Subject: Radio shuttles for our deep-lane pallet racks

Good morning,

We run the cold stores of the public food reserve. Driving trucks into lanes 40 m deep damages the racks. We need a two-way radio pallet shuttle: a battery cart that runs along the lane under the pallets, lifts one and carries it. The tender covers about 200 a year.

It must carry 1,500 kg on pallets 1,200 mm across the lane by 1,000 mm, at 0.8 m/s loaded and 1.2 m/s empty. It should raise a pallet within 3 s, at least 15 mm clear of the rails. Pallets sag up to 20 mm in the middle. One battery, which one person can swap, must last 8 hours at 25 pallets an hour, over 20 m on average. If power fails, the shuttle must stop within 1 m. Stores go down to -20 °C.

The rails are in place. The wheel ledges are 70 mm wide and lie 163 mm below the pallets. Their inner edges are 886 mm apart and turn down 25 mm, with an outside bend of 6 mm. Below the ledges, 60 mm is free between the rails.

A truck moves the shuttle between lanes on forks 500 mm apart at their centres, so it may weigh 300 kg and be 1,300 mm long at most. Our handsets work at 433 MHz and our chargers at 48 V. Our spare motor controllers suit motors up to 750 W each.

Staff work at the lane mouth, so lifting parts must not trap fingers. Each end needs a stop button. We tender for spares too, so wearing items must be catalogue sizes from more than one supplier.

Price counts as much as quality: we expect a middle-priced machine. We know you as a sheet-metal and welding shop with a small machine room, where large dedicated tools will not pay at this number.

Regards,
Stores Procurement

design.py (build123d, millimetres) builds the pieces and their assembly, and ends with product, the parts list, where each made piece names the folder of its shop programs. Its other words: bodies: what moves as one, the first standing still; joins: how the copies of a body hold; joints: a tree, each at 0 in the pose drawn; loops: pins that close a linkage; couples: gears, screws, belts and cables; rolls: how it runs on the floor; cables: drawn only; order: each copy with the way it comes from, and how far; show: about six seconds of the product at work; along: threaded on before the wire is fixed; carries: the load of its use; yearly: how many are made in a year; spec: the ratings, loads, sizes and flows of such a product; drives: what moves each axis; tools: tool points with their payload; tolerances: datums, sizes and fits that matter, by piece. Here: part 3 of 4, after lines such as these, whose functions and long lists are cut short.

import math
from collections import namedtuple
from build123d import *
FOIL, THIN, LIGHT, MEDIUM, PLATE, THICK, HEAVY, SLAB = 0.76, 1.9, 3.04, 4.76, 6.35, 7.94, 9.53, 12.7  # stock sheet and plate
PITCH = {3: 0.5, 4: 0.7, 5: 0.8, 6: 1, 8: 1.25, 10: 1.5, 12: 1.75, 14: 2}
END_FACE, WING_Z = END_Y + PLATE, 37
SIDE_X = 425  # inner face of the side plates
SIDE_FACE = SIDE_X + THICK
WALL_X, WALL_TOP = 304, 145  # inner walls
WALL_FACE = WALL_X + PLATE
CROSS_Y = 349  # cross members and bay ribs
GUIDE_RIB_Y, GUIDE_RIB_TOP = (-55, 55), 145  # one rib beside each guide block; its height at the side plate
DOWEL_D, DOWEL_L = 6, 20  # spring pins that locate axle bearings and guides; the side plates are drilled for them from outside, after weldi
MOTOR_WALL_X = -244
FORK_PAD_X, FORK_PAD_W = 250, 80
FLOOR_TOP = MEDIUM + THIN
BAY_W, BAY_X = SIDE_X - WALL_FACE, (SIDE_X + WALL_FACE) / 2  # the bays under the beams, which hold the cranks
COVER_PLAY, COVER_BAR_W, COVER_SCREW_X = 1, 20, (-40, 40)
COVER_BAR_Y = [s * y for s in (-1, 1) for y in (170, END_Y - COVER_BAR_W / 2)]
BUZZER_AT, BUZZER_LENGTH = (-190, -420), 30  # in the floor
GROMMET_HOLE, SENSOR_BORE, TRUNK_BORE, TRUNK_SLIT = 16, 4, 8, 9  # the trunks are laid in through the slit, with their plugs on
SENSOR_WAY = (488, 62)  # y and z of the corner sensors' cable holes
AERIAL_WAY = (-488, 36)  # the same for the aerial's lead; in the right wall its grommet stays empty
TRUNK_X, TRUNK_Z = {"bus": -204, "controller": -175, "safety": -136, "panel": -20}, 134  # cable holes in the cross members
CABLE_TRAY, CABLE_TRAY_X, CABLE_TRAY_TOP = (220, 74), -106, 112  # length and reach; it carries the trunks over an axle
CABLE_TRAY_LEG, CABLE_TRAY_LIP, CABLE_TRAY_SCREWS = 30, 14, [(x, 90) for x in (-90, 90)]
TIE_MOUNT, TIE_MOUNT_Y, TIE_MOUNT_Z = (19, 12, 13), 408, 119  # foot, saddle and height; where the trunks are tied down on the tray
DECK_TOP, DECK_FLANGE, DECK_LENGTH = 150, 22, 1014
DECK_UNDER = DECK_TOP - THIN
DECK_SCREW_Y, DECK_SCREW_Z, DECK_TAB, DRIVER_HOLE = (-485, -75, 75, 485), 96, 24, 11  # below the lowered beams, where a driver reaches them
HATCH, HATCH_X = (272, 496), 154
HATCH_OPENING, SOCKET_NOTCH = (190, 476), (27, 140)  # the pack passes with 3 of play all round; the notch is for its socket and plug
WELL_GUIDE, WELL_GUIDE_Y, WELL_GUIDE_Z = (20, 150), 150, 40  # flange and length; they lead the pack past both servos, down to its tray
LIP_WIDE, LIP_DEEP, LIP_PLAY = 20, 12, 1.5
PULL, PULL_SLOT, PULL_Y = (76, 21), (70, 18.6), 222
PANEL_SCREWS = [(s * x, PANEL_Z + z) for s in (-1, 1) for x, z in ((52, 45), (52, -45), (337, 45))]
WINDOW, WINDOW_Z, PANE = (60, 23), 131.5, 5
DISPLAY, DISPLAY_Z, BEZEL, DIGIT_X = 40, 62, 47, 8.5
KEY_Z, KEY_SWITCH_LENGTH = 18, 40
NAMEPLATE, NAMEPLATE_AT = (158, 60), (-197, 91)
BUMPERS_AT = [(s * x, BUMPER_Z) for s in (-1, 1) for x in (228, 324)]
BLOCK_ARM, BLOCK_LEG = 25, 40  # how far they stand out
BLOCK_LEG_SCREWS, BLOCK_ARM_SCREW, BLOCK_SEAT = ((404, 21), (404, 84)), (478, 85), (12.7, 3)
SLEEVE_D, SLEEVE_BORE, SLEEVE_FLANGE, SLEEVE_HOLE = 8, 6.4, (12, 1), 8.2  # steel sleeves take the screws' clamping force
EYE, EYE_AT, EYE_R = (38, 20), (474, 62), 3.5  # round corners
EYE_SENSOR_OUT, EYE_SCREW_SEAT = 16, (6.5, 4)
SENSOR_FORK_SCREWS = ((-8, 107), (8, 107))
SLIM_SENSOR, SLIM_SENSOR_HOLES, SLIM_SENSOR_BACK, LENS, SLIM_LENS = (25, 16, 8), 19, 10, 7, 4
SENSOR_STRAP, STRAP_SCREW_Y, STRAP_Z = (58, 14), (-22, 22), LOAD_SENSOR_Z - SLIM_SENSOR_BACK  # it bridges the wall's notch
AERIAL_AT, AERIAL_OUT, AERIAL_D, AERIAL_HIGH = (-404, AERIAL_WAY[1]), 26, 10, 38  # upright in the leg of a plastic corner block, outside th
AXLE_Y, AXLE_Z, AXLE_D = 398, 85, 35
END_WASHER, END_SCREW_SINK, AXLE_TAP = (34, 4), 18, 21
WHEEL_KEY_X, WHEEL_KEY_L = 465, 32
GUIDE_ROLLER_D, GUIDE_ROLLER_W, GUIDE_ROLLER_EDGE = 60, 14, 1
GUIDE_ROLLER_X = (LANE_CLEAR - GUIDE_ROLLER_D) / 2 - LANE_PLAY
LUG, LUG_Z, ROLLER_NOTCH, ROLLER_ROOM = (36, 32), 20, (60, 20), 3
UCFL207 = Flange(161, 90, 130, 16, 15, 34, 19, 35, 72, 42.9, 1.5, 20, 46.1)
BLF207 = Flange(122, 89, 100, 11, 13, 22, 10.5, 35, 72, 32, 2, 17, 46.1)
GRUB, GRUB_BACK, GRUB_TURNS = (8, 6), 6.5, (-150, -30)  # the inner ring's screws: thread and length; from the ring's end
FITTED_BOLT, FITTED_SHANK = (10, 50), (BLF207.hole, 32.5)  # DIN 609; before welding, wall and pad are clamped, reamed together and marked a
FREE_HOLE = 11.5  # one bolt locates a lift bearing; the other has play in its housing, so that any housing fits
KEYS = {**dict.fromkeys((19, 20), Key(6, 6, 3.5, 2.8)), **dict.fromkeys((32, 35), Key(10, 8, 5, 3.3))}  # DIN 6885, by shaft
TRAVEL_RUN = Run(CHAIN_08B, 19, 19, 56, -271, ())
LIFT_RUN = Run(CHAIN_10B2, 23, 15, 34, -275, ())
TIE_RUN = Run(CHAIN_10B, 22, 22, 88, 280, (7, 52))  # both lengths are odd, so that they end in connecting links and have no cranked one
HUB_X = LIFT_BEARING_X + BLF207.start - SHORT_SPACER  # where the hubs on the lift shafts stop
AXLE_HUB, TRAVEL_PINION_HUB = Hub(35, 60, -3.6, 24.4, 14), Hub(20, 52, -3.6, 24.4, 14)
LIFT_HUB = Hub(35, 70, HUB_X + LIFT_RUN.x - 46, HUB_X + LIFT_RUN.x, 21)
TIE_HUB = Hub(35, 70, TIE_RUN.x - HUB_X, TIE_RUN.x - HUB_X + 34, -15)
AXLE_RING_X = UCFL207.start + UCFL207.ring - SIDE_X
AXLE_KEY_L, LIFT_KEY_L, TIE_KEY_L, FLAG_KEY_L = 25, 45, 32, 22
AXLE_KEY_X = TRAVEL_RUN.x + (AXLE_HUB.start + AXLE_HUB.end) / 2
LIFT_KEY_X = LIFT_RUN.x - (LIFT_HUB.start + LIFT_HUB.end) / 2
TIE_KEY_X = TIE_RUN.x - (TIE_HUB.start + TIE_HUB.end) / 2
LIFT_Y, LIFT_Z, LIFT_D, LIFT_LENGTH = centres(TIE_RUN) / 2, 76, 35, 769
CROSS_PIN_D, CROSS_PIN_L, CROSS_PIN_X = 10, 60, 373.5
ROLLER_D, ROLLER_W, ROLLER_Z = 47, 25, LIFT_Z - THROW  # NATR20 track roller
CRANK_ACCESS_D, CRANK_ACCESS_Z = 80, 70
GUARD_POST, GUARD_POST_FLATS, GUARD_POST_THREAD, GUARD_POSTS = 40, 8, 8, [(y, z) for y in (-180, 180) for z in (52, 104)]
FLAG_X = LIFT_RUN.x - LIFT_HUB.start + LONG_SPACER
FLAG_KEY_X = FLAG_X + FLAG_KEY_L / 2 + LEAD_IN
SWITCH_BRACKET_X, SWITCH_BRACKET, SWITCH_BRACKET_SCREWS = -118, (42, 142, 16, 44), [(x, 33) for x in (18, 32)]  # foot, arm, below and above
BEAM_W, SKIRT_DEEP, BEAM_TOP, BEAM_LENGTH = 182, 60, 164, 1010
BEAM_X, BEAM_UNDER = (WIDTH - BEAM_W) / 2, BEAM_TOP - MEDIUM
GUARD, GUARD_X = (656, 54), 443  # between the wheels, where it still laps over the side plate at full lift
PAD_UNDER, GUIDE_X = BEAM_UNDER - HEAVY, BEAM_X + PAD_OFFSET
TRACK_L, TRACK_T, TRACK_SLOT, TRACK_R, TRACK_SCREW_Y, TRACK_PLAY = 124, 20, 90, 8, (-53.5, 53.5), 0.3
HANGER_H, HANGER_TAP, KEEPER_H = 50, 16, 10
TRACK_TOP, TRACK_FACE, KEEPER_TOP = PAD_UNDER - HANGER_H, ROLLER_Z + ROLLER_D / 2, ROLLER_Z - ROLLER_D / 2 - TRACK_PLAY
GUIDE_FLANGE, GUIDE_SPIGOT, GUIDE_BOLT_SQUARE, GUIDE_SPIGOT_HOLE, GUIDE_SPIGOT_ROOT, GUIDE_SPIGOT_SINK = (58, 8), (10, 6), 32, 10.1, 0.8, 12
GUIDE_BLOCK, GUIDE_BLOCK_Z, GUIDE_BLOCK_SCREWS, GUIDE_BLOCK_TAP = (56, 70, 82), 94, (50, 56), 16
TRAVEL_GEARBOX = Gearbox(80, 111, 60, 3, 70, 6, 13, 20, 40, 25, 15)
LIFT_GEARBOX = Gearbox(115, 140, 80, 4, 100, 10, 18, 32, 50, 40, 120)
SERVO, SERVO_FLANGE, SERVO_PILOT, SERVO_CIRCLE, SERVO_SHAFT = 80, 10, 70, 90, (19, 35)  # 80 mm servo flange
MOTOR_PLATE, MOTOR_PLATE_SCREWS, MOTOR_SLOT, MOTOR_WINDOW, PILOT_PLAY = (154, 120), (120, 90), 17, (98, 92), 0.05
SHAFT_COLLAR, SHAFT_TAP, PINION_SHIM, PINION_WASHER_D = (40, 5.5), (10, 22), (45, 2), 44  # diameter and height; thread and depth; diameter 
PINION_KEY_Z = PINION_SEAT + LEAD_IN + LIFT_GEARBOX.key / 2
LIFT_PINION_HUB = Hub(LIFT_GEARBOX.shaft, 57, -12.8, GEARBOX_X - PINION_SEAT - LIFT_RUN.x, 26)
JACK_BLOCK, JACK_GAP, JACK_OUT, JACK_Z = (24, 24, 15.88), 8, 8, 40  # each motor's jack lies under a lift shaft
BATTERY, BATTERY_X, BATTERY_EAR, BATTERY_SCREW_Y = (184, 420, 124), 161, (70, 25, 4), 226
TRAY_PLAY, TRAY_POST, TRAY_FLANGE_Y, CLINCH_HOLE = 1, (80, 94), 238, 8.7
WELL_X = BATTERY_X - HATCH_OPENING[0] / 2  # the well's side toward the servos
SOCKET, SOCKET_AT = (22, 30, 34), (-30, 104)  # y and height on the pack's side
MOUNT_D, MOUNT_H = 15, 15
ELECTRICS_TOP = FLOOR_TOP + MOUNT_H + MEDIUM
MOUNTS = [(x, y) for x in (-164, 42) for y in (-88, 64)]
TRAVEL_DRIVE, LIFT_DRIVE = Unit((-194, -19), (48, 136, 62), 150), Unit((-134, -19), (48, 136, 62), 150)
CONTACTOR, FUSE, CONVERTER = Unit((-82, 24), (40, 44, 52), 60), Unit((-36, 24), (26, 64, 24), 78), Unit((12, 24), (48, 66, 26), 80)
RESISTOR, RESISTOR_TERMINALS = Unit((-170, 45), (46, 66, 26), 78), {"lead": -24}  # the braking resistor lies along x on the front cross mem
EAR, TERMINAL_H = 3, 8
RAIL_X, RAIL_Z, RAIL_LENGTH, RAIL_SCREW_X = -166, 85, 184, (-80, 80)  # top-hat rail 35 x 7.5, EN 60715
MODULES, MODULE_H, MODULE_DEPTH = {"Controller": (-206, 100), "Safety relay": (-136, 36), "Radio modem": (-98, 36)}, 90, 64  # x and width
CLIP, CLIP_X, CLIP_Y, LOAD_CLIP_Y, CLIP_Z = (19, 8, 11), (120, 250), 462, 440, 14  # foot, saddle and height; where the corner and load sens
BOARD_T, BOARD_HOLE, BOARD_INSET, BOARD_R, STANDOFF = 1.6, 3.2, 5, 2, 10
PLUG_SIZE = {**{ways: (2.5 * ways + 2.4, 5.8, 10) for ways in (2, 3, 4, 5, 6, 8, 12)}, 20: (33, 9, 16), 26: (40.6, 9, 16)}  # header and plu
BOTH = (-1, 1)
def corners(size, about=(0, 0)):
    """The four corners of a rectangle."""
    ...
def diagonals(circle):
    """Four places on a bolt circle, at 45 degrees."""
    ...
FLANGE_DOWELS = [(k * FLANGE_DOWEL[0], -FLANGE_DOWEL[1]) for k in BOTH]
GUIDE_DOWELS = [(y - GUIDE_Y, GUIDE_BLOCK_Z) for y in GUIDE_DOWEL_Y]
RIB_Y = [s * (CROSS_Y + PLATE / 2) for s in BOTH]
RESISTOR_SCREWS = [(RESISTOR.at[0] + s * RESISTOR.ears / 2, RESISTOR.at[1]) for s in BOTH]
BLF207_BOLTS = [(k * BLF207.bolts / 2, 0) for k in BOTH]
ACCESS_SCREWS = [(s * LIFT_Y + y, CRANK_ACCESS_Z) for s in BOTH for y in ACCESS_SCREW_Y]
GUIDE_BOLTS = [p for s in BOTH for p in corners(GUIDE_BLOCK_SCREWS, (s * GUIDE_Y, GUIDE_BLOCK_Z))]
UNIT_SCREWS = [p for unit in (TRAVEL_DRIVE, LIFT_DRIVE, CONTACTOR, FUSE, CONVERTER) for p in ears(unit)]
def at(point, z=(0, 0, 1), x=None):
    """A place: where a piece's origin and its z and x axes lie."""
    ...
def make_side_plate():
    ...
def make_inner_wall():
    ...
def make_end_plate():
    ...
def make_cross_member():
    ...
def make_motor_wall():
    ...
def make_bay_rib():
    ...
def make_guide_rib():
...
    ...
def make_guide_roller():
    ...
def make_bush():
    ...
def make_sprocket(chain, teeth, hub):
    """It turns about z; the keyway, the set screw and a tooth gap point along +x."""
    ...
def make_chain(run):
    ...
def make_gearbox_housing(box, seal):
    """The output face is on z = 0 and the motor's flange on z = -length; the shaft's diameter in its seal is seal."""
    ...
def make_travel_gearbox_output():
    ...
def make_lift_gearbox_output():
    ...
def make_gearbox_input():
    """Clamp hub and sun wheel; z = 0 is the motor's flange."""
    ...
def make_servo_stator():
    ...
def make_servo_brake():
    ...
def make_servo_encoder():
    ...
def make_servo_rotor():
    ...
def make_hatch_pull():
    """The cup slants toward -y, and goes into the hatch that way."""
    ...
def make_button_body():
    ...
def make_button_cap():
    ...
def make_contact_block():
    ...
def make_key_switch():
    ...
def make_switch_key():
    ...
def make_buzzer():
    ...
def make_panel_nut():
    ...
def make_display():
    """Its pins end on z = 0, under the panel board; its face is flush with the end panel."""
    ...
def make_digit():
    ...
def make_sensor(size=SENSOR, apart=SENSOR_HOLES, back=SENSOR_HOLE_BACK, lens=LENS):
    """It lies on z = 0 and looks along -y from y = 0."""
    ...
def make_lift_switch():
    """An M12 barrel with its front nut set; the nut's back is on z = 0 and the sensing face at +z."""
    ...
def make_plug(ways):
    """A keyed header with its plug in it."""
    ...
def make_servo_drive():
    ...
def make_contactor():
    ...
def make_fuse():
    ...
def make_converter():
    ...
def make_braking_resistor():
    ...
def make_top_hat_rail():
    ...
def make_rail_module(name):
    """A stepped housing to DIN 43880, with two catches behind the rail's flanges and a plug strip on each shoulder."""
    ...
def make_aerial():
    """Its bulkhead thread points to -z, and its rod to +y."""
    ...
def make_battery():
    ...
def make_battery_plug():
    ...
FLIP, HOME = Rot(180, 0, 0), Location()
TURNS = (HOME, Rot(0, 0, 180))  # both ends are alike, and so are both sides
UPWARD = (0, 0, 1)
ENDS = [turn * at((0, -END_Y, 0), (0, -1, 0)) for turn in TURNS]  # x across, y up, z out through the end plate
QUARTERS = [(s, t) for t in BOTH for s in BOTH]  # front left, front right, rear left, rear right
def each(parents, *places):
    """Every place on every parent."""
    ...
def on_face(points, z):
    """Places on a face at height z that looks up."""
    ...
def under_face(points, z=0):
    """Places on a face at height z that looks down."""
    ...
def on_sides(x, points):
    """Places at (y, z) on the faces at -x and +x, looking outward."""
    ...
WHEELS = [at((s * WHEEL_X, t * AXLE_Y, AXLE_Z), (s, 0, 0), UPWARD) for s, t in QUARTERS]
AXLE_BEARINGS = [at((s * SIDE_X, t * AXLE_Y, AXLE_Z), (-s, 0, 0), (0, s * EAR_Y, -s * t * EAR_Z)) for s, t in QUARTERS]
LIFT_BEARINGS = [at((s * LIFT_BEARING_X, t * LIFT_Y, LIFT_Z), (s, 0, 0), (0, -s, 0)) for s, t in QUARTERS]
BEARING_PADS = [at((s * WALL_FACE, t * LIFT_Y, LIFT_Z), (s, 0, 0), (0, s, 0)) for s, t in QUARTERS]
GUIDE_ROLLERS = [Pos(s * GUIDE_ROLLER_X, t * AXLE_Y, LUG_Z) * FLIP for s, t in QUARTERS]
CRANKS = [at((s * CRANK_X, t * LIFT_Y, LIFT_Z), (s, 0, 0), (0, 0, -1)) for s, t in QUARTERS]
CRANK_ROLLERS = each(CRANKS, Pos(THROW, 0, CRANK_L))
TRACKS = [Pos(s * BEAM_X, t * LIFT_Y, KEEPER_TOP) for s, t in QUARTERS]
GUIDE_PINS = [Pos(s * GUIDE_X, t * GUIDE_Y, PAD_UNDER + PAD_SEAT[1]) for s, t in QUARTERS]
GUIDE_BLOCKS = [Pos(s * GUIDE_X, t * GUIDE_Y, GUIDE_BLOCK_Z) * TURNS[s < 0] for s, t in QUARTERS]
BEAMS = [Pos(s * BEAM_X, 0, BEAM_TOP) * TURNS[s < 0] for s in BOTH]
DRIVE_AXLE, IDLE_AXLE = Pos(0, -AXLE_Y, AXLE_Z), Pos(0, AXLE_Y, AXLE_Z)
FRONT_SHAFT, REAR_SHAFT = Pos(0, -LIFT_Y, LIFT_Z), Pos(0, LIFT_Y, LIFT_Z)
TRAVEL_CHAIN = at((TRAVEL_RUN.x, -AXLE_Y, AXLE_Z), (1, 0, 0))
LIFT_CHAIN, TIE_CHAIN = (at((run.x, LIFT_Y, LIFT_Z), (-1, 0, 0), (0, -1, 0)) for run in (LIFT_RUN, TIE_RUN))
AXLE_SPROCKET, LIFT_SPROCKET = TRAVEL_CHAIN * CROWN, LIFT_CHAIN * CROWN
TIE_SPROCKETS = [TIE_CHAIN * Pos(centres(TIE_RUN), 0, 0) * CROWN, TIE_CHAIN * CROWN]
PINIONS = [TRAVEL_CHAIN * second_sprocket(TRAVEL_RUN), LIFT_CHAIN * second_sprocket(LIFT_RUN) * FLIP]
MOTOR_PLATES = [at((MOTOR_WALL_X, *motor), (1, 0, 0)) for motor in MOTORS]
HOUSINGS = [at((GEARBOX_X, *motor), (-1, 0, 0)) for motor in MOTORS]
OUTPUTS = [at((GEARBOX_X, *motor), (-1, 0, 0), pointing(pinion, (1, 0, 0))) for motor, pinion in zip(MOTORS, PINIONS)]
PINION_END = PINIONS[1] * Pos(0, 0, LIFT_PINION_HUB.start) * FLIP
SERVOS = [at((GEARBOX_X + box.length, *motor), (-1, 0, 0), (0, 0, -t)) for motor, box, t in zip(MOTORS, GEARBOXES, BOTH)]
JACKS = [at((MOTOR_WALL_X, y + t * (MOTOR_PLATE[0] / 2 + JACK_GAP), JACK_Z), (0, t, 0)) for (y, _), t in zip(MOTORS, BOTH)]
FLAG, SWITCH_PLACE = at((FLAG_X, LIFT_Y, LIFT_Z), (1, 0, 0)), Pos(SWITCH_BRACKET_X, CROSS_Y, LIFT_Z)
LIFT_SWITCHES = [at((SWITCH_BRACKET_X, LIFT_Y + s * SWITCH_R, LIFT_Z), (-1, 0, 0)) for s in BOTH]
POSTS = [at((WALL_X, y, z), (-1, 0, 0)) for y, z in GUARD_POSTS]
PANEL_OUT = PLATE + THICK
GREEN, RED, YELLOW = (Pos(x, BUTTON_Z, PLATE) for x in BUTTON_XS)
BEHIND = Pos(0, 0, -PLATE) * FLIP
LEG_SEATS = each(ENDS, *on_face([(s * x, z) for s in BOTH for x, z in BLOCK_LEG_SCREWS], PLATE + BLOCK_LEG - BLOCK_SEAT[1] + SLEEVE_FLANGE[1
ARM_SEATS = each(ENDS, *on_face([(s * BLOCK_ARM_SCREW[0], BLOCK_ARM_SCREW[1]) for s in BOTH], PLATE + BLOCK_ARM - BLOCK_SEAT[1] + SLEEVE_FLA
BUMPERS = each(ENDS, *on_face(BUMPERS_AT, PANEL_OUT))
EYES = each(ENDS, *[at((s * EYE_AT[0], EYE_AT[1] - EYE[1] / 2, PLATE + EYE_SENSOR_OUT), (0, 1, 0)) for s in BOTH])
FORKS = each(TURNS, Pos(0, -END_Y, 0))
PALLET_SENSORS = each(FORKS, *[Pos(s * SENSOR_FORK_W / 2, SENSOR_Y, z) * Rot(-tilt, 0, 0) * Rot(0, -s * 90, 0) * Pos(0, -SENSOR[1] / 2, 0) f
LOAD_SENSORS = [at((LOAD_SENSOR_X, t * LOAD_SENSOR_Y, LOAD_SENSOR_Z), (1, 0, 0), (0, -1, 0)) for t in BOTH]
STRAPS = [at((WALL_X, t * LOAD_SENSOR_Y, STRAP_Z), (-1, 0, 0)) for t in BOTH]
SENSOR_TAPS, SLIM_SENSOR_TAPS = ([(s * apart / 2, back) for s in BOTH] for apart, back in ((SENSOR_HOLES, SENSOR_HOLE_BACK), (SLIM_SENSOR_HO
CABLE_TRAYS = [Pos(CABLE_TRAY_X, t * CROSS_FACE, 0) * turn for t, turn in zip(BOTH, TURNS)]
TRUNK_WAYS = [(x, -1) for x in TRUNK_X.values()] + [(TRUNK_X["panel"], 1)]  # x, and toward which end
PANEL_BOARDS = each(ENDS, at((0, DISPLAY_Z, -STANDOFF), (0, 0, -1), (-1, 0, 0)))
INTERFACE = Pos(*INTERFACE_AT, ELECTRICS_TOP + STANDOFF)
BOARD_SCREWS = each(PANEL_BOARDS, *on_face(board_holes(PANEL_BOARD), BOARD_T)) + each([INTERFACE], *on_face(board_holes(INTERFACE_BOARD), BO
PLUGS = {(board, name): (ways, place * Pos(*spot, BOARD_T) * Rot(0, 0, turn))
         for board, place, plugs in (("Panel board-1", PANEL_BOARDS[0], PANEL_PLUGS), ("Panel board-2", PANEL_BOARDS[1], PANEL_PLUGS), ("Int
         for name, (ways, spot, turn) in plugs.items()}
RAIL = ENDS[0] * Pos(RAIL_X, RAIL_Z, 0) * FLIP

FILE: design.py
DRIVES = [Pos(*unit.at, ELECTRICS_TOP) * turn for unit, turn in zip((TRAVEL_DRIVE, LIFT_DRIVE), TURNS)]
TRAY = Pos(BATTERY_X, 0, FLOOR_TOP)
TRAY_SCREWS = [(0, s * BATTERY_SCREW_Y) for s in BOTH]
BATTERY_PLUG = TRAY * Pos(-(BATTERY[0] + SOCKET[0]) / 2, SOCKET_AT[0], THIN + SOCKET_AT[1])
HATCH_PLACE = Pos(HATCH_X, 0, DECK_TOP)
SENSOR_WAYS = [(t * SENSOR_WAY[0], SENSOR_WAY[1]) for t in BOTH]
AERIAL = ENDS[0] * Pos(*AERIAL_AT, PLATE)
RESISTOR_PLACE = at((RESISTOR.at[0], -CROSS_Y, RESISTOR.at[1]), (0, 1, 0), UPWARD)
BAYS = [turn * Pos(BAY_X, 0, MEDIUM) for turn in TURNS[::-1]]
BUZZER = Pos(*BUZZER_AT, MEDIUM) * FLIP

# The bearings' bolts have lock nuts, and so have the jack screws; every other screw in metal is set with medium thread-locker.
SCREWS = {  # standard, thread, length
    "Panel screw": ("ISO7380", 5, 14), "Leg screw": ("ISO7380", 6, 45), "Arm screw": ("ISO7380", 6, 30),
    "Eye screw": ("ISO4762", 3, 20), "Sensor screw": ("ISO4762", 3, 10), "Load sensor screw": ("ISO4762", 3, 12), "Fork screw": ("ISO4762", 4, 8),
    "Axle bearing bolt": ("ISO4017", 14, 45), "Wheel screw": ("ISO10642", 8, 25), "Pinion screw": ("ISO7380", SHAFT_TAP[0], 25), "Strap screw": ("ISO4762", 4, 8),
    "Travel gearbox screw": ("ISO4762", 6, 20), "Lift gearbox screw": ("ISO7380", 10, 25), "Servo screw": ("ISO4762", 6, 20), "Cable tray screw": ("ISO4762", 5, 8),
    "Motor plate screw": ("ISO4762", 8, 20), "Jack screw": ("ISO4026", 8, 35), "Sprocket screw": ("ISO4026", 6, 10), "Flag screw": ("ISO4026", 6, 12),
    "Guard screw": ("ISO7380", 5, 8), "Bracket screw": ("ISO4762", 5, 8), "Track screw": ("ISO4762", 8, 90), "Guide pin screw": ("ISO7380", 6, 16),
    "Guide block screw": ("ISO4762", 8, 20), "Resistor screw": ("ISO4762", 4, 8), "Mount screw": ("ISO7380", 4, 8), "Unit screw": ("ISO4762", 4, 8),
    "Board screw": ("ISO4762", 3, 6), "Rail screw": ("ISO7380", 5, 6), "Plate screw": ("ISO7380", 4, 10), "Cover screw": ("ISO7380", 5, 8), "Access screw": ("ISO7380", 5, 8)}
SPROCKETS = [(AXLE_SPROCKET, AXLE_HUB), (PINIONS[0], TRAVEL_PINION_HUB), (LIFT_SPROCKET, LIFT_HUB), (PINIONS[1], LIFT_PINION_HUB), *[(place, TIE_HUB) for place in TIE_SPROCKETS]]


def key_seat(d):
    return d / 2 - KEYS[d].in_shaft


PLACES = {
    "Floor": [Pos(0, 0, MEDIUM)],
    "Fork pad": [Pos(s * FORK_PAD_X, 0, 0) for s in BOTH],
    "Inner wall": [at((x, 0, 0), (1, 0, 0)) for x in (-WALL_FACE, WALL_X)],
    "Side plate": [at((x, 0, 0), (1, 0, 0)) for x in (-SIDE_FACE, SIDE_X)],
    "End plate": ENDS,
    "Cross member": [at((0, y, 0), (0, -1, 0)) for y in (-CROSS_Y, CROSS_Y + PLATE)],
    "Motor wall": [at((MOTOR_WALL_X - THICK, 0, 0), (1, 0, 0))],
    "Bay rib": each(TURNS[::-1], *[at((WALL_FACE, y, 0), (0, -1, 0)) for y in RIB_Y]),
    "Guide rib": each(TURNS[::-1], *[at((WALL_FACE, y, 0), (0, -1, 0)) for y in GUIDE_RIB_Y]),
    "Roller lug": [Pos(s * GUIDE_ROLLER_X, t * AXLE_Y, LUG_Z) * TURNS[s < 0] for s, t in QUARTERS],
    "Jack block": JACKS,
    "Cover bar": each(BAYS, *[Pos(0, y, THIN) for y in COVER_BAR_Y]),
    "Battery tray": [TRAY],
    "Clinch nut": each([TRAY], *under_face(TRAY_SCREWS, TRAY_POST[1] - THIN)),

    "Wall grommet": on_sides(WALL_X, [*SENSOR_WAYS, AERIAL_WAY]),
    "Trunk grommet": [at((x, t * CROSS_Y, TRUNK_Z), (0, t, 0)) for x, t in TRUNK_WAYS],
    "Cable tray": CABLE_TRAYS,
    "Cable tray screw": each(CABLE_TRAYS, *[at((x, -THIN, z), (0, -1, 0)) for x, z in CABLE_TRAY_SCREWS]),
    "Tie mount": [Pos(x, t * TIE_MOUNT_Y, CABLE_TRAY_TOP) * Rot(0, 0, 90) for x, t in TRUNK_WAYS],
    "Side grommet": on_sides(SIDE_X, SENSOR_WAYS),
    "Access cover": on_sides(SIDE_FACE, [(t * LIFT_Y, CRANK_ACCESS_Z) for t in BOTH]),
    "Access screw": on_sides(SIDE_FACE + THIN, ACCESS_SCREWS),

    "Deck": [HOME],
    "Well guide": [Pos(WELL_X, t * WELL_GUIDE_Y, DECK_UNDER) for t in BOTH],
    "Deck screw": on_sides(WALL_FACE, [(y, DECK_SCREW_Z) for y in DECK_SCREW_Y]),
    "Bay cover": BAYS,
    "Cover screw": each(BAYS, *under_face([(x, y) for x in COVER_SCREW_X for y in COVER_BAR_Y])),
    "Hatch": [HATCH_PLACE],
    "Hatch lip": [Pos(BATTERY_X, 0, DECK_TOP) * turn * Pos(HATCH_OPENING[0] / 2 - LIP_PLAY, 0, 0) for turn in TURNS],
    "Hatch pull": [HATCH_PLACE * turn * Pos(0, PULL_Y, THIN) for turn in TURNS[::-1]],
    "End panel": each(ENDS, Pos(0, 0, PLATE)),
    "Panel screw": each(ENDS, *on_face(PANEL_SCREWS, PANEL_OUT)),
    "Nameplate": [ENDS[0] * Pos(*NAMEPLATE_AT, PANEL_OUT)],
    "Display bezel": each(ENDS, Pos(0, DISPLAY_Z, PANEL_OUT)),
    "Window": each(ENDS, Pos(0, WINDOW_Z, PLATE - PANE)),
    "Left corner block": [ENDS[0] * Pos(0, 0, PLATE)],
    "Right corner block": [ENDS[0] * Pos(0, 0, PLATE)],
    "White left corner block": [ENDS[1] * Pos(0, 0, PLATE)],
    "White right corner block": [ENDS[1] * Pos(0, 0, PLATE)],
    "Leg sleeve": LEG_SEATS,
    "Leg screw": LEG_SEATS,
    "Arm sleeve": ARM_SEATS,
    "Arm screw": ARM_SEATS,
    "Bumper": BUMPERS,
    "Bumper nut": each(ENDS, *under_face(BUMPERS_AT)),

    "Axle bearing housing": AXLE_BEARINGS,
    "Axle bearing outer ring": AXLE_BEARINGS,
    "Axle bearing inner ring": AXLE_BEARINGS,
    "Axle bearing bolt": each(AXLE_BEARINGS, *under_face([(k * UCFL207.bolts / 2, 0) for k in BOTH], -THICK)),
    "Axle bearing nut": each(AXLE_BEARINGS, *on_face([(k * UCFL207.bolts / 2, 0) for k in BOTH], UCFL207.thick)),
    "Axle bearing grub": each(AXLE_BEARINGS, *grub_seats(UCFL207, UCFL207.bore / 2 + GRUB[1])),
    "Axle bearing dowel": each(AXLE_BEARINGS, *on_face(FLANGE_DOWELS, UCFL207.thick - DOWEL_L)),
    "Drive axle": [DRIVE_AXLE],
    "Idle axle": [IDLE_AXLE],
    "Wheel key": [Pos(s * WHEEL_KEY_X, t * AXLE_Y, AXLE_Z + key_seat(AXLE_D)) for s, t in QUARTERS],
    "Wheel hub": WHEELS,
    "Tyre": WHEELS,
    "End washer": WHEELS,
    "Wheel screw": each(WHEELS, Pos(0, 0, END_WASHER[1])),
    "Guide roller stud": GUIDE_ROLLERS,
    "Guide roller": GUIDE_ROLLERS,
    "Axle sprocket": [AXLE_SPROCKET],
    "Axle key": [DRIVE_AXLE * Pos(AXLE_KEY_X, 0, key_seat(AXLE_D))],
    "Long spacer": [DRIVE_AXLE * at((AXLE_RING_X, 0, 0), (1, 0, 0)), REAR_SHAFT * at((FLAG_X, 0, 0), (-1, 0, 0))],
    "Travel chain": [TRAVEL_CHAIN],
    "Travel pinion": PINIONS[:1],
    "Travel motor plate": MOTOR_PLATES[:1],
    "Travel gearbox housing": HOUSINGS[:1],
    "Travel gearbox output": OUTPUTS[:1],
    "Travel gearbox input": SERVOS[:1],
    "Travel gearbox screw": each(MOTOR_PLATES[:1], *under_face(diagonals(TRAVEL_GEARBOX.circle))),

    "Servo stator": SERVOS,
    "Servo rotor": SERVOS,
    "Servo brake": SERVOS,
    "Servo encoder": SERVOS,
    "Servo screw": each(SERVOS, *under_face(diagonals(SERVO_CIRCLE), -SERVO_FLANGE)),
    "Motor plate washer": each(MOTOR_PLATES, *on_face(corners(MOTOR_PLATE_SCREWS), HEAVY)),
    "Motor plate screw": each(MOTOR_PLATES, *on_face(corners(MOTOR_PLATE_SCREWS), HEAVY + WASHER[8][2])),
    "Jack screw": each(JACKS, Pos(JACK_OUT, 0, SCREWS["Jack screw"][2] - JACK_GAP)),
    "Jack nut": each(JACKS, Pos(JACK_OUT, 0, JACK_BLOCK[2]) * Rot(0, 0, 30)),
    "Sprocket screw": [place * at((key_seat(hub.bore) + KEYS[hub.bore].high + SCREWS["Sprocket screw"][2], 0, hub.screw), (1, 0, 0)) for place, hub in SPROCKETS],

    "Lift motor plate": MOTOR_PLATES[1:],
    "Lift gearbox housing": HOUSINGS[1:],
    "Lift gearbox output": OUTPUTS[1:],
    "Lift gearbox input": SERVOS[1:],
    "Lift gearbox screw": each(MOTOR_PLATES[1:], *under_face(diagonals(LIFT_GEARBOX.circle))),
    "Pinion shim": each(OUTPUTS[1:], Pos(0, 0, SHAFT_COLLAR[1])),
    "Pinion key": each(OUTPUTS[1:], at((key_seat(LIFT_GEARBOX.shaft), 0, PINION_KEY_Z), (1, 0, 0), UPWARD)),
    "Lift pinion": PINIONS[1:],
    "Pinion washer": [PINION_END],
    "Pinion screw": [PINION_END * Pos(0, 0, MEDIUM)],
    "Lift chain": [LIFT_CHAIN],
    "Lift sprocket": [LIFT_SPROCKET],
    "Lift key": [REAR_SHAFT * Pos(LIFT_KEY_X, 0, key_seat(LIFT_D))],
    "Tie chain": [TIE_CHAIN],
    "Tie sprocket": TIE_SPROCKETS,
    "Tie key": each((FRONT_SHAFT, REAR_SHAFT), Pos(TIE_KEY_X, 0, key_seat(LIFT_D))),
    "Short spacer": [shaft * at((s * HUB_X, 0, 0), (s, 0, 0)) for shaft, s in ((FRONT_SHAFT, 1), (REAR_SHAFT, 1), (REAR_SHAFT, -1))],
    "Guard post": POSTS,
    "Chain guard": [at((WALL_X - GUARD_POST - THIN, 0, 0), (1, 0, 0))],
    "Guard screw": each(POSTS, Pos(0, 0, GUARD_POST + THIN)),
    "Lift bearing housing": LIFT_BEARINGS,
    "Lift bearing outer ring": LIFT_BEARINGS,
    "Lift bearing inner ring": LIFT_BEARINGS,
    "Bearing pad": BEARING_PADS,
    "Lift bearing bolt": each(BEARING_PADS, *under_face(BLF207_BOLTS, -PLATE)),
    "Lift bearing nut": each(LIFT_BEARINGS, *[place * Rot(0, 0, 30) for place in on_face(BLF207_BOLTS, BLF207.thick)]),
    "Lift bearing grub": each(LIFT_BEARINGS, *grub_seats(BLF207, BLF207.bore / 2 + GRUB[1])),
    "Front lift shaft": [FRONT_SHAFT],
    "Rear lift shaft": [REAR_SHAFT],
    "Crank": CRANKS,
    "Cross pin": [Pos(s * CROSS_PIN_X, t * LIFT_Y, LIFT_Z - CROSS_PIN_L / 2) for s, t in QUARTERS],
    "Crank roller inner ring": CRANK_ROLLERS,
    "Crank roller outer ring": CRANK_ROLLERS,
    "Circlip": each(CRANK_ROLLERS, Pos(0, 0, ROLLER_W)),
    "Lift flag": [FLAG],
    "Flag key": [REAR_SHAFT * Pos(FLAG_KEY_X, 0, key_seat(LIFT_D))],
    "Flag screw": [REAR_SHAFT * Pos(FLAG_X + SLAB / 2, 0, key_seat(LIFT_D) + KEYS[LIFT_D].high + SCREWS["Flag screw"][2])],
    "Switch bracket": [SWITCH_PLACE],
    "Bracket screw": [SWITCH_PLACE * at((x, -LIGHT, z), (0, -1, 0)) for x, z in SWITCH_BRACKET_SCREWS],
    "Lift switch": LIFT_SWITCHES,
    "Switch nut": each(LIFT_SWITCHES, Pos(0, 0, -LIGHT) * FLIP),

    "Lifting beam": BEAMS,
    "Tread": BEAMS,
    "Beam pad": [Pos(s * GUIDE_X, 0, PAD_UNDER) for s in BOTH],
    "Hanger": [Pos(s * BEAM_X, t * LIFT_Y, TRACK_TOP) for s, t in QUARTERS],
    "Crank guard": each(TURNS[::-1], at((GUARD_X, 0, BEAM_UNDER), (1, 0, 0))),
    "End guard": [at((s * BEAM_X, y, BEAM_UNDER), (0, -1, 0)) for s in BOTH for y in (THIN - BEAM_LENGTH / 2, BEAM_LENGTH / 2)],
    "Cam track": TRACKS,
    "Keeper": TRACKS,
    "Track screw": each(TRACKS, *under_face([(0, y) for y in TRACK_SCREW_Y], -KEEPER_H)),
    "Guide pin": GUIDE_PINS,
    "Guide pin screw": each(GUIDE_PINS, *under_face(corners((GUIDE_BOLT_SQUARE,) * 2), -GUIDE_FLANGE[1])),
    "Guide block": GUIDE_BLOCKS,
    "Guide bush": each(GUIDE_BLOCKS, Pos(0, 0, GUIDE_BLOCK[2] / 2), Pos(0, 0, -GUIDE_BLOCK[2] / 2) * FLIP),
    "Guide block screw": on_sides(SIDE_FACE, GUIDE_BOLTS),
    "Guide dowel": on_sides(SIDE_FACE - DOWEL_L, GUIDE_DOWELS),

    "Battery": [TRAY * Pos(0, 0, THIN)],
    "Battery plug": [BATTERY_PLUG],
    "Battery screw": each([TRAY], *on_face(TRAY_SCREWS, TRAY_POST[1] + BATTERY_EAR[2])),
    "Rubber mount": on_face(MOUNTS, FLOOR_TOP),
    "Mount screw": under_face(MOUNTS, MEDIUM),
    "Plate screw": on_face(MOUNTS, ELECTRICS_TOP),
    "Electrical plate": [Pos(0, 0, FLOOR_TOP + MOUNT_H)],
    "Servo drive": DRIVES,
    "Contactor": [Pos(*CONTACTOR.at, ELECTRICS_TOP)],
    "Fuse block": [Pos(*FUSE.at, ELECTRICS_TOP)],
    "Converter": [Pos(*CONVERTER.at, ELECTRICS_TOP)],
    "Unit screw": on_face(UNIT_SCREWS, ELECTRICS_TOP + EAR),
    "Braking resistor": [RESISTOR_PLACE],
    "Resistor screw": [at((x, EAR - CROSS_Y, z), (0, 1, 0)) for x, z in RESISTOR_SCREWS],
    "Interface board": [INTERFACE],
    "Panel board": PANEL_BOARDS,
    "Standoff": each(BOARD_SCREWS, Pos(0, 0, -BOARD_T - STANDOFF)),
    "Board screw": BOARD_SCREWS,
    **{f"Plug {ways}-way": [place for size, place in PLUGS.values() if size == ways] for ways in PLUG_SIZE},
    "Display": each(ENDS, Pos(0, DISPLAY_Z, -STANDOFF)),
    "Display digit": each(ENDS, *[Pos(s * DIGIT_X, DISPLAY_Z, PANEL_OUT) for s in BOTH]),
    "Top-hat rail": [RAIL],
    "Rail screw": each([RAIL], *on_face([(x, 0) for x in RAIL_SCREW_X], 1)),
    **{name: [RAIL * Pos(x - RAIL_X, 0, 0)] for name, (x, _) in MODULES.items()},
    "Aerial": [AERIAL],
    "Aerial nut": [AERIAL * BEHIND],
    "Buzzer": [BUZZER],
    "Buzzer nut": [Pos(*BUZZER_AT, FLOOR_TOP)],
    "Cable clip": [Pos(s * x, t * CLIP_Y, FLOOR_TOP) for s, t in QUARTERS for x in CLIP_X] + [Pos(x, t * LOAD_CLIP_Y, FLOOR_TOP) for t in BOTH for x in CLIP_X],
    "Button body": each(ENDS, GREEN, YELLOW),
    "Stop button body": each(ENDS, RED),
    "Green cap": each(ENDS, GREEN),
    "Red cap": each(ENDS, RED),
    "Yellow cap": each(ENDS, YELLOW),
    "Contact block": each(ENDS, GREEN * BEHIND, YELLOW * BEHIND),
    "Stop contact block": each(ENDS, RED * BEHIND),
    "Key switch": each(ENDS, Pos(0, KEY_Z, PLATE)),
    "Switch key": each(ENDS, Pos(0, KEY_Z, PLATE)),
    "Key switch nut": each(ENDS, Pos(0, KEY_Z, 0) * FLIP),
    "Lane sensor": EYES,
    "Eye screw": each(EYES, *under_face(SENSOR_TAPS, WING_Z + EYE_SCREW_SEAT[1] - EYE_AT[1] + EYE[1] / 2)),
    "Sensor fork": FORKS,
    "Fork screw": each(FORKS, *[at((x, THIN, z), (0, 1, 0)) for x, z in SENSOR_FORK_SCREWS]),
    "Pallet sensor": PALLET_SENSORS,
    "Sensor screw": each(PALLET_SENSORS, *under_face(SENSOR_TAPS, -THIN)),
    "Load sensor": LOAD_SENSORS,
    "Sensor spacer": each(LOAD_SENSORS, *under_face(SLIM_SENSOR_TAPS)),
    "Sensor strap": STRAPS,
    "Load sensor screw": each(LOAD_SENSORS, *under_face(SLIM_SENSOR_TAPS, -SENSOR_SPACER[2] - THIN)),
    "Strap screw": each(STRAPS, *on_face([(y, 0) for y in STRAP_SCREW_Y], THIN)),
}


def placed(name, shape):
    return [place * shape for place in PLACES[name]]


def screws(name):
    standard, d, length = SCREWS[name]
    maker = {"ISO4762": make_cap_screw, "ISO7380": make_button_screw, "ISO10642": make_countersunk_screw, "ISO4026": make_set_screw, "ISO4017": make_bolt}[standard]
    return placed(name, maker(d, length))


if __name__ == "__main__":
    assembly = Compound(children=[
        *placed("Floor", make_floor()),  # Floor
        *placed("Fork pad", make_fork_pad()),  # Fork pad
        *placed("Inner wall", make_inner_wall()),  # Inner wall
        *placed("Side plate", make_side_plate()),  # Side plate
        *placed("End plate", make_end_plate()),  # End plate
        *placed("Cross member", make_cross_member()),  # Cross member
        *placed("Motor wall", make_motor_wall()),  # Motor wall
        *placed("Bay rib", make_bay_rib()),  # Bay rib
        *placed("Guide rib", make_guide_rib()),  # Guide rib
        *placed("Roller lug", make_roller_lug()),  # Roller lug
        *placed("Jack block", make_jack_block()),  # Jack block
        *placed("Cover bar", make_cover_bar()),  # Cover bar
        *placed("Battery tray", make_battery_tray()),  # Battery tray
        *placed("Clinch nut", make_clinch_nut()),  # Clinch nut
        *placed("Wall grommet", make_grommet(PLATE, SENSOR_BORE)),  # Wall grommet
        *placed("Trunk grommet", make_grommet(PLATE, TRUNK_BORE)),  # Trunk grommet
        *placed("Cable tray", make_cable_tray()),  # Cable tray
        *screws("Cable tray screw"),  # Cable tray screw
        *placed("Tie mount", make_cable_clip(TIE_MOUNT, TRUNK_BORE, TIE_MOUNT_Z - CABLE_TRAY_TOP)),  # Tie mount
        *placed("Side grommet", make_grommet(THICK, SENSOR_BORE)),  # Side grommet
        *placed("Access cover", make_access_cover()),  # Access cover
        *screws("Access screw"),  # Access screw
        *placed("Deck", make_deck()),  # Deck
        *placed("Well guide", make_well_guide()),  # Well guide
        *placed("Deck screw", make_shoulder_screw()),  # Deck screw
        *placed("Bay cover", make_bay_cover()),  # Bay cover
        *screws("Cover screw"),  # Cover screw
        *placed("Hatch", make_hatch()),  # Hatch
        *placed("Hatch lip", make_hatch_lip()),  # Hatch lip
        *placed("Hatch pull", make_hatch_pull()),  # Hatch pull
        *placed("End panel", make_end_panel()),  # End panel
        *screws("Panel screw"),  # Panel screw
        *placed("Nameplate", make_nameplate()),  # Nameplate
        *placed("Display bezel", make_display_bezel()),  # Display bezel
        *placed("Window", make_window()),  # Window
        *placed("Left corner block", make_left_corner_block()),  # Left corner block
        *placed("Right corner block", make_right_corner_block()),  # Right corner block
        *placed("White left corner block", make_left_corner_block()),  # White left corner block
        *placed("White right corner block", make_right_corner_block()),  # White right corner block
        *placed("Leg sleeve", make_sleeve(BLOCK_LEG)),  # Leg sleeve
        *screws("Leg screw"),  # Leg screw
        *placed("Arm sleeve", make_sleeve(BLOCK_ARM)),  # Arm sleeve
        *screws("Arm screw"),  # Arm screw
        *placed("Bumper", make_bumper()),  # Bumper
        *placed("Bumper nut", make_nut(8)),  # Bumper nut
        *placed("Axle bearing housing", make_bearing_housing(UCFL207, FLANGE_DOWELS, nipple=True)),  # Axle bearing housing
        *placed("Axle bearing outer ring", make_bearing_outer_ring(UCFL207)),  # Axle bearing outer ring
        *placed("Axle bearing inner ring", make_bearing_inner_ring(UCFL207)),  # Axle bearing inner ring
        *screws("Axle bearing bolt"),  # Axle bearing bolt
        *placed("Axle bearing nut", make_lock_nut(14)),  # Axle bearing nut
        *placed("Axle bearing dowel", make_spring_pin(DOWEL_D, DOWEL_L)),  # Axle bearing dowel
        *placed("Axle bearing grub", make_set_screw(*GRUB)),  # Axle bearing grub
        *placed("Drive axle", make_drive_axle()),  # Drive axle
        *placed("Idle axle", make_idle_axle()),  # Idle axle
        *placed("Wheel key", make_key(AXLE_D, WHEEL_KEY_L)),  # Wheel key
        *placed("Wheel hub", make_wheel_hub()),  # Wheel hub
        *placed("Tyre", make_tyre()),  # Tyre
        *placed("End washer", make_end_washer()),  # End washer
        *screws("Wheel screw"),  # Wheel screw
        *placed("Guide roller stud", make_guide_stud()),  # Guide roller stud
        *placed("Guide roller", make_guide_roller()),  # Guide roller
        *placed("Axle sprocket", make_sprocket(TRAVEL_RUN.chain, TRAVEL_RUN.first, AXLE_HUB)),  # Axle sprocket
        *placed("Axle key", make_key(AXLE_D, AXLE_KEY_L)),  # Axle key
        *placed("Long spacer", make_long_spacer()),  # Long spacer
        *placed("Travel chain", make_chain(TRAVEL_RUN)),  # Travel chain
        *placed("Travel pinion", make_sprocket(TRAVEL_RUN.chain, TRAVEL_RUN.second, TRAVEL_PINION_HUB)),  # Travel pinion
        *placed("Travel motor plate", make_travel_motor_plate()),  # Travel motor plate
        *placed("Travel gearbox housing", make_gearbox_housing(TRAVEL_GEARBOX, TRAVEL_GEARBOX.shaft)),  # Travel gearbox housing
        *placed("Travel gearbox output", make_travel_gearbox_output()),  # Travel gearbox output
        *placed("Travel gearbox input", make_gearbox_input()),  # Travel gearbox input
        *screws("Travel gearbox screw"),  # Travel gearbox screw
        *placed("Servo stator", make_servo_stator()),  # Servo stator
        *placed("Servo rotor", make_servo_rotor()),  # Servo rotor
        *placed("Servo brake", make_servo_brake()),  # Servo brake
        *placed("Servo encoder", make_servo_encoder()),  # Servo encoder
        *screws("Servo screw"),  # Servo screw
        *placed("Motor plate washer", make_washer(*WASHER[8])),  # Motor plate washer
        *screws("Motor plate screw"),  # Motor plate screw
        *screws("Jack screw"),  # Jack screw
        *placed("Jack nut", make_nut(8)),  # Jack nut
        *screws("Sprocket screw"),  # Sprocket screw
        *placed("Lift motor plate", make_lift_motor_plate()),  # Lift motor plate
        *placed("Lift gearbox housing", make_gearbox_housing(LIFT_GEARBOX, SHAFT_COLLAR[0])),  # Lift gearbox housing
        *placed("Lift gearbox output", make_lift_gearbox_output()),  # Lift gearbox output
        *placed("Lift gearbox input", make_gearbox_input()),  # Lift gearbox input
        *screws("Lift gearbox screw"),  # Lift gearbox screw
        *placed("Pinion shim", make_washer(LIFT_GEARBOX.shaft + 0.1, *PINION_SHIM)),  # Pinion shim
        *placed("Pinion key", make_key(LIFT_GEARBOX.shaft, LIFT_GEARBOX.key)),  # Pinion key
        *placed("Lift pinion", make_sprocket(LIFT_RUN.chain, LIFT_RUN.second, LIFT_PINION_HUB)),  # Lift pinion
        *placed("Pinion washer", make_pinion_washer()),  # Pinion washer
        *screws("Pinion screw"),  # Pinion screw
        *placed("Lift chain", make_chain(LIFT_RUN)),  # Lift chain
        *placed("Lift sprocket", make_sprocket(LIFT_RUN.chain, LIFT_RUN.first, LIFT_HUB)),  # Lift sprocket
        *placed("Lift key", make_key(LIFT_D, LIFT_KEY_L)),  # Lift key
        *placed("Tie chain", make_chain(TIE_RUN)),  # Tie chain
        *placed("Tie sprocket", make_sprocket(TIE_RUN.chain, TIE_RUN.first, TIE_HUB)),  # Tie sprocket
        *placed("Tie key", make_key(LIFT_D, TIE_KEY_L)),  # Tie key
        *placed("Short spacer", make_short_spacer()),  # Short spacer
        *placed("Guard post", make_guard_post()),  # Guard post
        *placed("Chain guard", make_chain_guard()),  # Chain guard
        *screws("Guard screw"),  # Guard screw
        *placed("Bearing pad", make_bearing_pad()),  # Bearing pad

        *placed("Lift bearing housing", make_bearing_housing(BLF207, free_hole=FREE_HOLE)),  # Lift bearing housing
        *placed("Lift bearing outer ring", make_bearing_outer_ring(BLF207)),  # Lift bearing outer ring
        *placed("Lift bearing inner ring", make_bearing_inner_ring(BLF207)),  # Lift bearing inner ring
        *placed("Lift bearing bolt", make_fitted_bolt()),  # Lift bearing bolt
        *placed("Lift bearing nut", make_lock_nut(FITTED_BOLT[0])),  # Lift bearing nut
        *placed("Lift bearing grub", make_set_screw(*GRUB)),  # Lift bearing grub
        *placed("Front lift shaft", make_front_lift_shaft()),  # Front lift shaft
        *placed("Rear lift shaft", make_rear_lift_shaft()),  # Rear lift shaft
        *placed("Crank", make_crank()),  # Crank
        *placed("Cross pin", make_spring_pin(CROSS_PIN_D, CROSS_PIN_L)),  # Cross pin
        *placed("Crank roller inner ring", make_roller_inner_ring()),  # Crank roller inner ring
        *placed("Crank roller outer ring", make_roller_outer_ring()),  # Crank roller outer ring
        *placed("Circlip", make_circlip()),  # Circlip
        *placed("Lift flag", make_lift_flag()),  # Lift flag
        *placed("Flag key", make_key(LIFT_D, FLAG_KEY_L)),  # Flag key
        *screws("Flag screw"),  # Flag screw
        *placed("Switch bracket", make_switch_bracket()),  # Switch bracket
        *screws("Bracket screw"),  # Bracket screw
        *placed("Lift switch", make_lift_switch()),  # Lift switch
        *placed("Switch nut", make_nut(12)),  # Switch nut
        *placed("Lifting beam", make_lifting_beam()),  # Lifting beam
        *placed("Tread", make_tread()),  # Tread
        *placed("Beam pad", make_beam_pad()),  # Beam pad
        *placed("Hanger", make_hanger()),  # Hanger
        *placed("Crank guard", make_crank_guard()),  # Crank guard
        *placed("End guard", make_end_guard()),  # End guard
        *placed("Cam track", make_cam_track()),  # Cam track
        *placed("Keeper", make_keeper()),  # Keeper
        *screws("Track screw"),  # Track screw
        *placed("Guide pin", make_guide_pin()),  # Guide pin
        *screws("Guide pin screw"),  # Guide pin screw
        *placed("Guide block", make_guide_block()),  # Guide block
        *placed("Guide bush", make_bush()),  # Guide bush
        *screws("Guide block screw"),  # Guide block screw
        *placed("Guide dowel", make_spring_pin(DOWEL_D, DOWEL_L)),  # Guide dowel
        *placed("Battery", make_battery()),  # Battery
        *placed("Battery plug", make_battery_plug()),  # Battery plug
        *placed("Battery screw", make_thumb_screw()),  # Battery screw
        *placed("Rubber mount", make_rubber_mount()),  # Rubber mount
        *screws("Mount screw"),  # Mount screw
        *screws("Plate screw"),  # Plate screw
        *placed("Electrical plate", make_electrical_plate()),  # Electrical plate
        *placed("Servo drive", make_servo_drive()),  # Servo drive
        *placed("Contactor", make_contactor()),  # Contactor
        *placed("Fuse block", make_fuse()),  # Fuse block
        *placed("Converter", make_converter()),  # Converter
        *screws("Unit screw"),  # Unit screw
        *placed("Braking resistor", make_braking_resistor()),  # Braking resistor
        *screws("Resistor screw"),  # Resistor screw
        *placed("Interface board", make_interface_board()),  # Interface board
        *placed("Panel board", make_panel_board()),  # Panel board
        *placed("Standoff", make_standoff()),  # Standoff
        *screws("Board screw"),  # Board screw
        *placed("Plug 2-way", make_plug(2)),  # Plug 2-way
        *placed("Plug 3-way", make_plug(3)),  # Plug 3-way
        *placed("Plug 4-way", make_plug(4)),  # Plug 4-way
        *placed("Plug 5-way", make_plug(5)),  # Plug 5-way
        *placed("Plug 6-way", make_plug(6)),  # Plug 6-way
        *placed("Plug 8-way", make_plug(8)),  # Plug 8-way
        *placed("Plug 12-way", make_plug(12)),  # Plug 12-way
        *placed("Plug 20-way", make_plug(20)),  # Plug 20-way
        *placed("Plug 26-way", make_plug(26)),  # Plug 26-way
        *placed("Display", make_display()),  # Display
        *placed("Display digit", make_digit()),  # Display digit
        *placed("Top-hat rail", make_top_hat_rail()),  # Top-hat rail
        *screws("Rail screw"),  # Rail screw
        *placed("Controller", make_rail_module("Controller")),  # Controller
        *placed("Safety relay", make_rail_module("Safety relay")),  # Safety relay
        *placed("Radio modem", make_rail_module("Radio modem")),  # Radio modem
        *placed("Aerial", make_aerial()),  # Aerial
        *placed("Aerial nut", make_nut(8)),  # Aerial nut
        *placed("Buzzer", make_buzzer()),  # Buzzer
        *placed("Buzzer nut", make_panel_nut()),  # Buzzer nut
        *placed("Cable clip", make_cable_clip(CLIP, SENSOR_BORE, CLIP_Z - FLOOR_TOP)),  # Cable clip
        *placed("Button body", make_button_body()),  # Button body
        *placed("Stop button body", make_button_body()),  # Stop button body
        *placed("Green cap", make_button_cap()),  # Green cap
        *placed("Red cap", make_button_cap()),  # Red cap
        *placed("Yellow cap", make_button_cap()),  # Yellow cap
        *placed("Contact block", make_contact_block()),  # Contact block
        *placed("Stop contact block", make_contact_block()),  # Stop contact block
        *placed("Key switch", make_key_switch()),  # Key switch
        *placed("Switch key", make_switch_key()),  # Switch key
        *placed("Key switch nut", make_panel_nut()),  # Key switch nut
        *placed("Lane sensor", make_sensor()),  # Lane sensor
        *screws("Eye screw"),  # Eye screw
        *placed("Sensor fork", make_sensor_fork()),  # Sensor fork
        *screws("Fork screw"),  # Fork screw
        *placed("Pallet sensor", make_sensor()),  # Pallet sensor
        *screws("Sensor screw"),  # Sensor screw
        *placed("Load sensor", make_sensor(SLIM_SENSOR, SLIM_SENSOR_HOLES, SLIM_SENSOR_BACK, SLIM_LENS)),  # Load sensor
        *placed("Sensor spacer", make_washer(*SENSOR_SPACER)),  # Sensor spacer
        *placed("Sensor strap", make_sensor_strap()),  # Sensor strap
        *screws("Load sensor screw"),  # Load sensor screw
        *screws("Strap screw"),  # Strap screw
    ])


# ---------------------------------------------------------------- the product

ORANGE, GREY, STEEL, ZINC, BLACK, BLACKENED = "#e8552a paint", "#c4c4c4 paint", "bright steel", "zinc steel", "#2b2b2b plastic", "blackened steel"
S235, C45, ALLOY, DC01, GALVANISED = "mild steel S235", "steel C45", "alloy steel 42CrMo4", "steel DC01", "galvanised steel DX51D"
SHEET_ALUMINIUM, ALUMINIUM, ACETAL, BEARING_STEEL = "aluminium 5052-H32", "aluminium 6061-T6", "acetal (POM)", "bearing steel 100Cr6"
FRAME = ("Floor", "Fork pad", "Inner wall", "Side plate", "End plate", "Cross member", "Motor wall", "Bay rib", "Roller lug", "Jack block", "Cover bar", "Battery tray")
MADE = {
    **{name: (S235, ORANGE) for name in (*FRAME, "Deck", "Bay cover", "Access cover", "Lifting beam", "Beam pad", "Hanger", "Crank guard", "End guard")},
    "Hatch": (DC01, GREY), "Hatch lip": (DC01, GREY),
    "End panel": (SHEET_ALUMINIUM, ORANGE), "Display bezel": (SHEET_ALUMINIUM, ORANGE), "Nameplate": (SHEET_ALUMINIUM, "#22308f paint"),
    "Window": ("acrylic", "#4a4a4a plastic"), "Tread": (SHEET_ALUMINIUM, "#7d8185 aluminium"),  # bought tread plate, 3 mm with lugs of 1.5
    "Left corner block": (ACETAL, BLACK), "Right corner block": (ACETAL, BLACK),
    **{name: (ALLOY, STEEL) for name in ("Drive axle", "Idle axle", "Front lift shaft", "Rear lift shaft")},
    "Wheel hub": (ALUMINIUM, "#f0f0f0 paint"), "End washer": (S235, "#f0f0f0 paint"),
    "Tyre": ("rubber", "#1e1e1e plastic"),  # cast polyurethane rubber of 95 Shore A, bonded to the blasted and primed hub
    "Crank": (ALLOY, BLACKENED), "Cam track": (C45, BLACKENED), "Guide pin": (C45, STEEL), "Guide block": (ALUMINIUM, "aluminium"),
    **{name: (S235, ZINC) for name in ("Travel motor plate", "Lift motor plate", "Keeper", "Lift flag", "Electrical plate", "Short spacer", "Long spacer")},
    **{name: (GALVANISED, ZINC) for name in ("Switch bracket", "Sensor fork", "Chain guard")},
    "Panel board": ("FR4", "green plastic"), "Interface board": ("FR4", "green plastic"),
    "Well guide": (S235, ORANGE), "Bearing pad": (S235, ZINC), "Pinion washer": (S235, ZINC), "Cable tray": (GALVANISED, ZINC), "Sensor strap": (GALVANISED, ZINC),
    "Guide rib": (S235, ORANGE)}
WHITE_BLOCKS = {f"White {hand} corner block": {"folder": f"{hand}_corner_block", "material": ACETAL, "finish": "white plastic"} for hand in ("left", "right")}


def thread(d, start, end, male=False, pitch=None):
    return {"male": male, "d": d, "pitch": pitch or PITCH[d], "from": list(start), "to": list(end)}


def taps(d, points, start, end):
    return [thread(d, (x, y, start), (x, y, end)) for x, y in points]


def bought(name, material, finish, grams, threads=None, **more):
    return {"bought": name, "material": material, "finish": finish, "grams": grams, **({"threads": threads} if threads else {}), **more}


def bearing_unit(piece, unit, name, grams):
    d, length = GRUB
    seats = [thread(d, inner.position, outer.position, pitch=1) for inner, outer in zip(grub_seats(unit, unit.bore / 2), grub_seats(unit, unit.rim / 2))]
    return {f"{piece} housing": bought(name, "cast iron", "#26292c paint", grams[0]), f"{piece} outer ring": bought(name, BEARING_STEEL, STEEL, grams[1]),
            f"{piece} inner ring": bought(name, BEARING_STEEL, STEEL, grams[2], seats),
            f"{piece} grub": bought(f"cup-point grub screw M{d} x 1 x {length}", "steel", BLACKENED, 2, [thread(d, (0, 0, 0), (0, 0, -length), True, 1)])}


def gearbox(piece, box, rated, peak, radial_kn, grams, end_tap=None):
    name = f"planetary gearbox {box.d} mm, {box.ratio}:1, {rated} N m, {peak} N m peak, sealed, taper roller output bearings for {radial_kn} kN"
    holes_in_faces = taps(box.screw, diagonals(box.circle), 0, -box.tap) + taps(6, diagonals(SERVO_CIRCLE), -box.length, 14 - box.length)
    return {f"{piece} housing": bought(name, "aluminium and steel", "aluminium", grams[0], holes_in_faces),
            f"{piece} output": bought(name, ALLOY, STEEL, grams[1], end_tap), f"{piece} input": bought(name, ALLOY, STEEL, grams[2])}


def sprocket(size, teeth, hub, grams):
    key = KEYS[hub.bore]
    screw_hole = thread(6, (hub.bore / 2 + key.in_hub, 0, hub.screw), (hub.d / 2, 0, hub.screw))
    return bought(f"sprocket {size}, {teeth} teeth, hardened, bore {hub.bore}, keyway {key.wide}", C45, BLACKENED, grams, [screw_hole])


def parallel_key(shaft, length, grams):
    return bought(f"parallel key DIN6885 A {KEYS[shaft].wide} x {KEYS[shaft].high} x {length}, steel C45", C45, STEEL, grams)


SERVO_NAME = "servo motor 48 V 750 W, 3000 rpm, 80 mm flange, with encoder and 24 V spring brake of 4.5 N m"
BUTTON_NAME = "lit push button 22 mm, 24 V, spring return, with a contact block of one make contact"
STOP_NAME = "latching stop button 22 mm, 24 V, with a contact block of two positively opening break contacts"
KEY_NAME, DISPLAY_NAME = "key switch 22 mm, 24 V, two latched positions, one make contact", "two-digit red LED display, common cathode, low current"
ROLLER_NAME, GUIDE_NAME = "needle track roller bearing NATR20 PP, 20 x 47 x 25", f"nylon stud guide roller bearing {GUIDE_ROLLER_D} x {GUIDE_ROLLER_W}, M10"
AXLE_FLANGE_NAME = "two-bolt flange bearing UCFL207 with dowel holes, sealed, cold-store grease"
LIFT_FLANGE_NAME = f"compact two-bolt flange bearing BLF207, bolt holes {BLF207.hole} H7 and {FREE_HOLE}, sealed, cold-store grease"
SENSOR_NAME = "laser distance sensor 24 V, 2 m, output 0 to 10 V"
PACK_NAME = "lithium iron phosphate battery pack 48 V 30 Ah, with protection board, thermistor and plug"
BOUGHT = {
    **{name: {"bought": f"{standard} M{d}x{length}", "finish": ZINC} for name, (standard, d, length) in SCREWS.items()},
    "Axle bearing nut": {"bought": "ISO7040 M14"}, "Lift bearing nut": {"bought": f"ISO7040 M{FITTED_BOLT[0]}"}, "Clinch nut": {"bought": "CLINCH M6"},
    "Lift bearing bolt": bought(f"hexagon fitted bolt DIN 609, M{FITTED_BOLT[0]} x {FITTED_BOLT[1]}, shank {FITTED_SHANK[0]} k6, 8.8", "steel", BLACKENED, 46,
                                [thread(FITTED_BOLT[0], (0, 0, -FITTED_SHANK[1]), (0, 0, -FITTED_BOLT[1]), True)]),
    "Pinion shim": bought(f"shim ring DIN 988, {LIFT_GEARBOX.shaft} x {PINION_SHIM[0]} x {PINION_SHIM[1]}", "steel", STEEL, 12),
    "Sensor spacer": bought(f"round spacer for M3, {SENSOR_SPACER[1]} x {SENSOR_SPACER[2]}", "brass", "nickel", 0.5),
    "Motor plate washer": {"bought": "ISO7089 M8"},
    "Switch nut": {"bought": "ISO4035 M12x1"}, "Jack nut": {"bought": "ISO4035 M8"}, "Aerial nut": {"bought": "ISO4035 M8"}, "Bumper nut": {"bought": "ISO4035 M8"},
    "Cross pin": bought(f"heavy spring pin ISO 8752, {CROSS_PIN_D} x {CROSS_PIN_L}", "spring steel", BLACKENED, 22),  # drawn as it sits in the hole; free, it is 0.5 larger
    **{name: bought(f"heavy spring pin ISO 8752, {DOWEL_D} x {DOWEL_L}", "spring steel", BLACKENED, 2.7) for name in ("Axle bearing dowel", "Guide dowel")},
    "Deck screw": bought(f"socket shoulder screw {SHOULDER[0]} x {SHOULDER[1]}, M{SHOULDER_THREAD[0]}, 12.9", "steel", ZINC, 3.5,
                         [thread(SHOULDER_THREAD[0], (0, 0, 0), (0, 0, -SHOULDER_THREAD[1]), True)]),
    "Guard post": bought(f"steel hexagon standoff M5 x {GUARD_POST}, male-female", "steel", ZINC, 17,
                         [thread(5, (0, 0, 0), (0, 0, -GUARD_POST_THREAD), True), thread(5, (0, 0, GUARD_POST), (0, 0, GUARD_POST - GUARD_POST_THREAD - 2))]),
    "Leg sleeve": bought(f"flanged steel spacer sleeve {SLEEVE_D} x {SLEEVE_BORE} x {BLOCK_LEG - BLOCK_SEAT[1]}", "steel", ZINC, 5),
    "Arm sleeve": bought(f"flanged steel spacer sleeve {SLEEVE_D} x {SLEEVE_BORE} x {BLOCK_ARM - BLOCK_SEAT[1]}", "steel", ZINC, 3),
    **{name: bought(f"split rubber grommet for a {GROMMET_HOLE} mm hole, bore {bore}, {panel:.1f} mm panel", "rubber", "black rubber", 3)
       for name, panel, bore in (("Wall grommet", PLATE, SENSOR_BORE), ("Side grommet", THICK, SENSOR_BORE), ("Trunk grommet", PLATE, TRUNK_BORE))},
    "Cable clip": bought("self-adhesive cable clip 19 x 19, for cables to 4", "PA6", "white plastic", 1),
    "Tie mount": bought("self-adhesive cable tie mount 19 x 19, with its tie", "PA6", "white plastic", 2),
    "Hatch pull": bought(f"snap-in flush pull {PULL[0]} x {PULL[1]}, with an undercut cup", "ABS", "white plastic", 6),
    **bearing_unit("Axle bearing", UCFL207, AXLE_FLANGE_NAME, (770, 264, 212)), **bearing_unit("Lift bearing", BLF207, LIFT_FLANGE_NAME, (400, 220, 160)),
    "Wheel key": parallel_key(AXLE_D, WHEEL_KEY_L, 19), "Axle key": parallel_key(AXLE_D, AXLE_KEY_L, 14), "Pinion key": parallel_key(LIFT_GEARBOX.shaft, LIFT_GEARBOX.key, 24),
    "Lift key": parallel_key(LIFT_D, LIFT_KEY_L, 27), "Tie key": parallel_key(LIFT_D, TIE_KEY_L, 19), "Flag key": parallel_key(LIFT_D, FLAG_KEY_L, 12),
    "Guide roller stud": bought(GUIDE_NAME, BEARING_STEEL, STEEL, 35, [thread(10, (0, 0, 0), (0, 0, -12), True)]),
    "Guide roller": bought(GUIDE_NAME, "PA6 on steel", "#e8552a plastic", 95),
    "Axle sprocket": sprocket("08B-1", TRAVEL_RUN.first, AXLE_HUB, 550), "Travel pinion": sprocket("08B-1", TRAVEL_RUN.second, TRAVEL_PINION_HUB, 520),
    "Lift sprocket": sprocket("10B-2", LIFT_RUN.first, LIFT_HUB, 2000), "Lift pinion": sprocket("10B-2", LIFT_RUN.second, LIFT_PINION_HUB, 840),
    "Tie sprocket": sprocket("10B-1", TIE_RUN.first, TIE_HUB, 1250),
    "Travel chain": bought(f"roller chain 08B-1, simplex, {TRAVEL_RUN.links} pitches", "steel", BLACKENED, 490),
    "Lift chain": bought(f"roller chain 10B-2, duplex, {LIFT_RUN.links} pitches", "steel", BLACKENED, 990),
    "Tie chain": bought(f"roller chain 10B-1, simplex, two lengths with two M10 chain turnbuckles and lock nuts, {TIE_RUN.links} pitches in all", "steel", BLACKENED, 1420),
    **gearbox("Travel gearbox", TRAVEL_GEARBOX, 110, 176, 3, (2400, 600, 400)),
    **gearbox("Lift gearbox", LIFT_GEARBOX, 260, 416, 10, (5400, 2400, 400), taps(SHAFT_TAP[0], [(0, 0)], LIFT_GEARBOX.shaft_length, LIFT_GEARBOX.shaft_length - SHAFT_TAP[1])),
    "Servo stator": bought(SERVO_NAME, "aluminium, iron and copper", "black paint", 2000), "Servo rotor": bought(SERVO_NAME, "steel and magnets", STEEL, 850),
    "Servo brake": bought(SERVO_NAME, "steel and copper", "black paint", 700), "Servo encoder": bought(SERVO_NAME, "PBT-GF30", BLACK, 150),
    "Crank roller inner ring": bought(ROLLER_NAME, BEARING_STEEL, STEEL, 55), "Crank roller outer ring": bought(ROLLER_NAME, BEARING_STEEL, STEEL, 185),
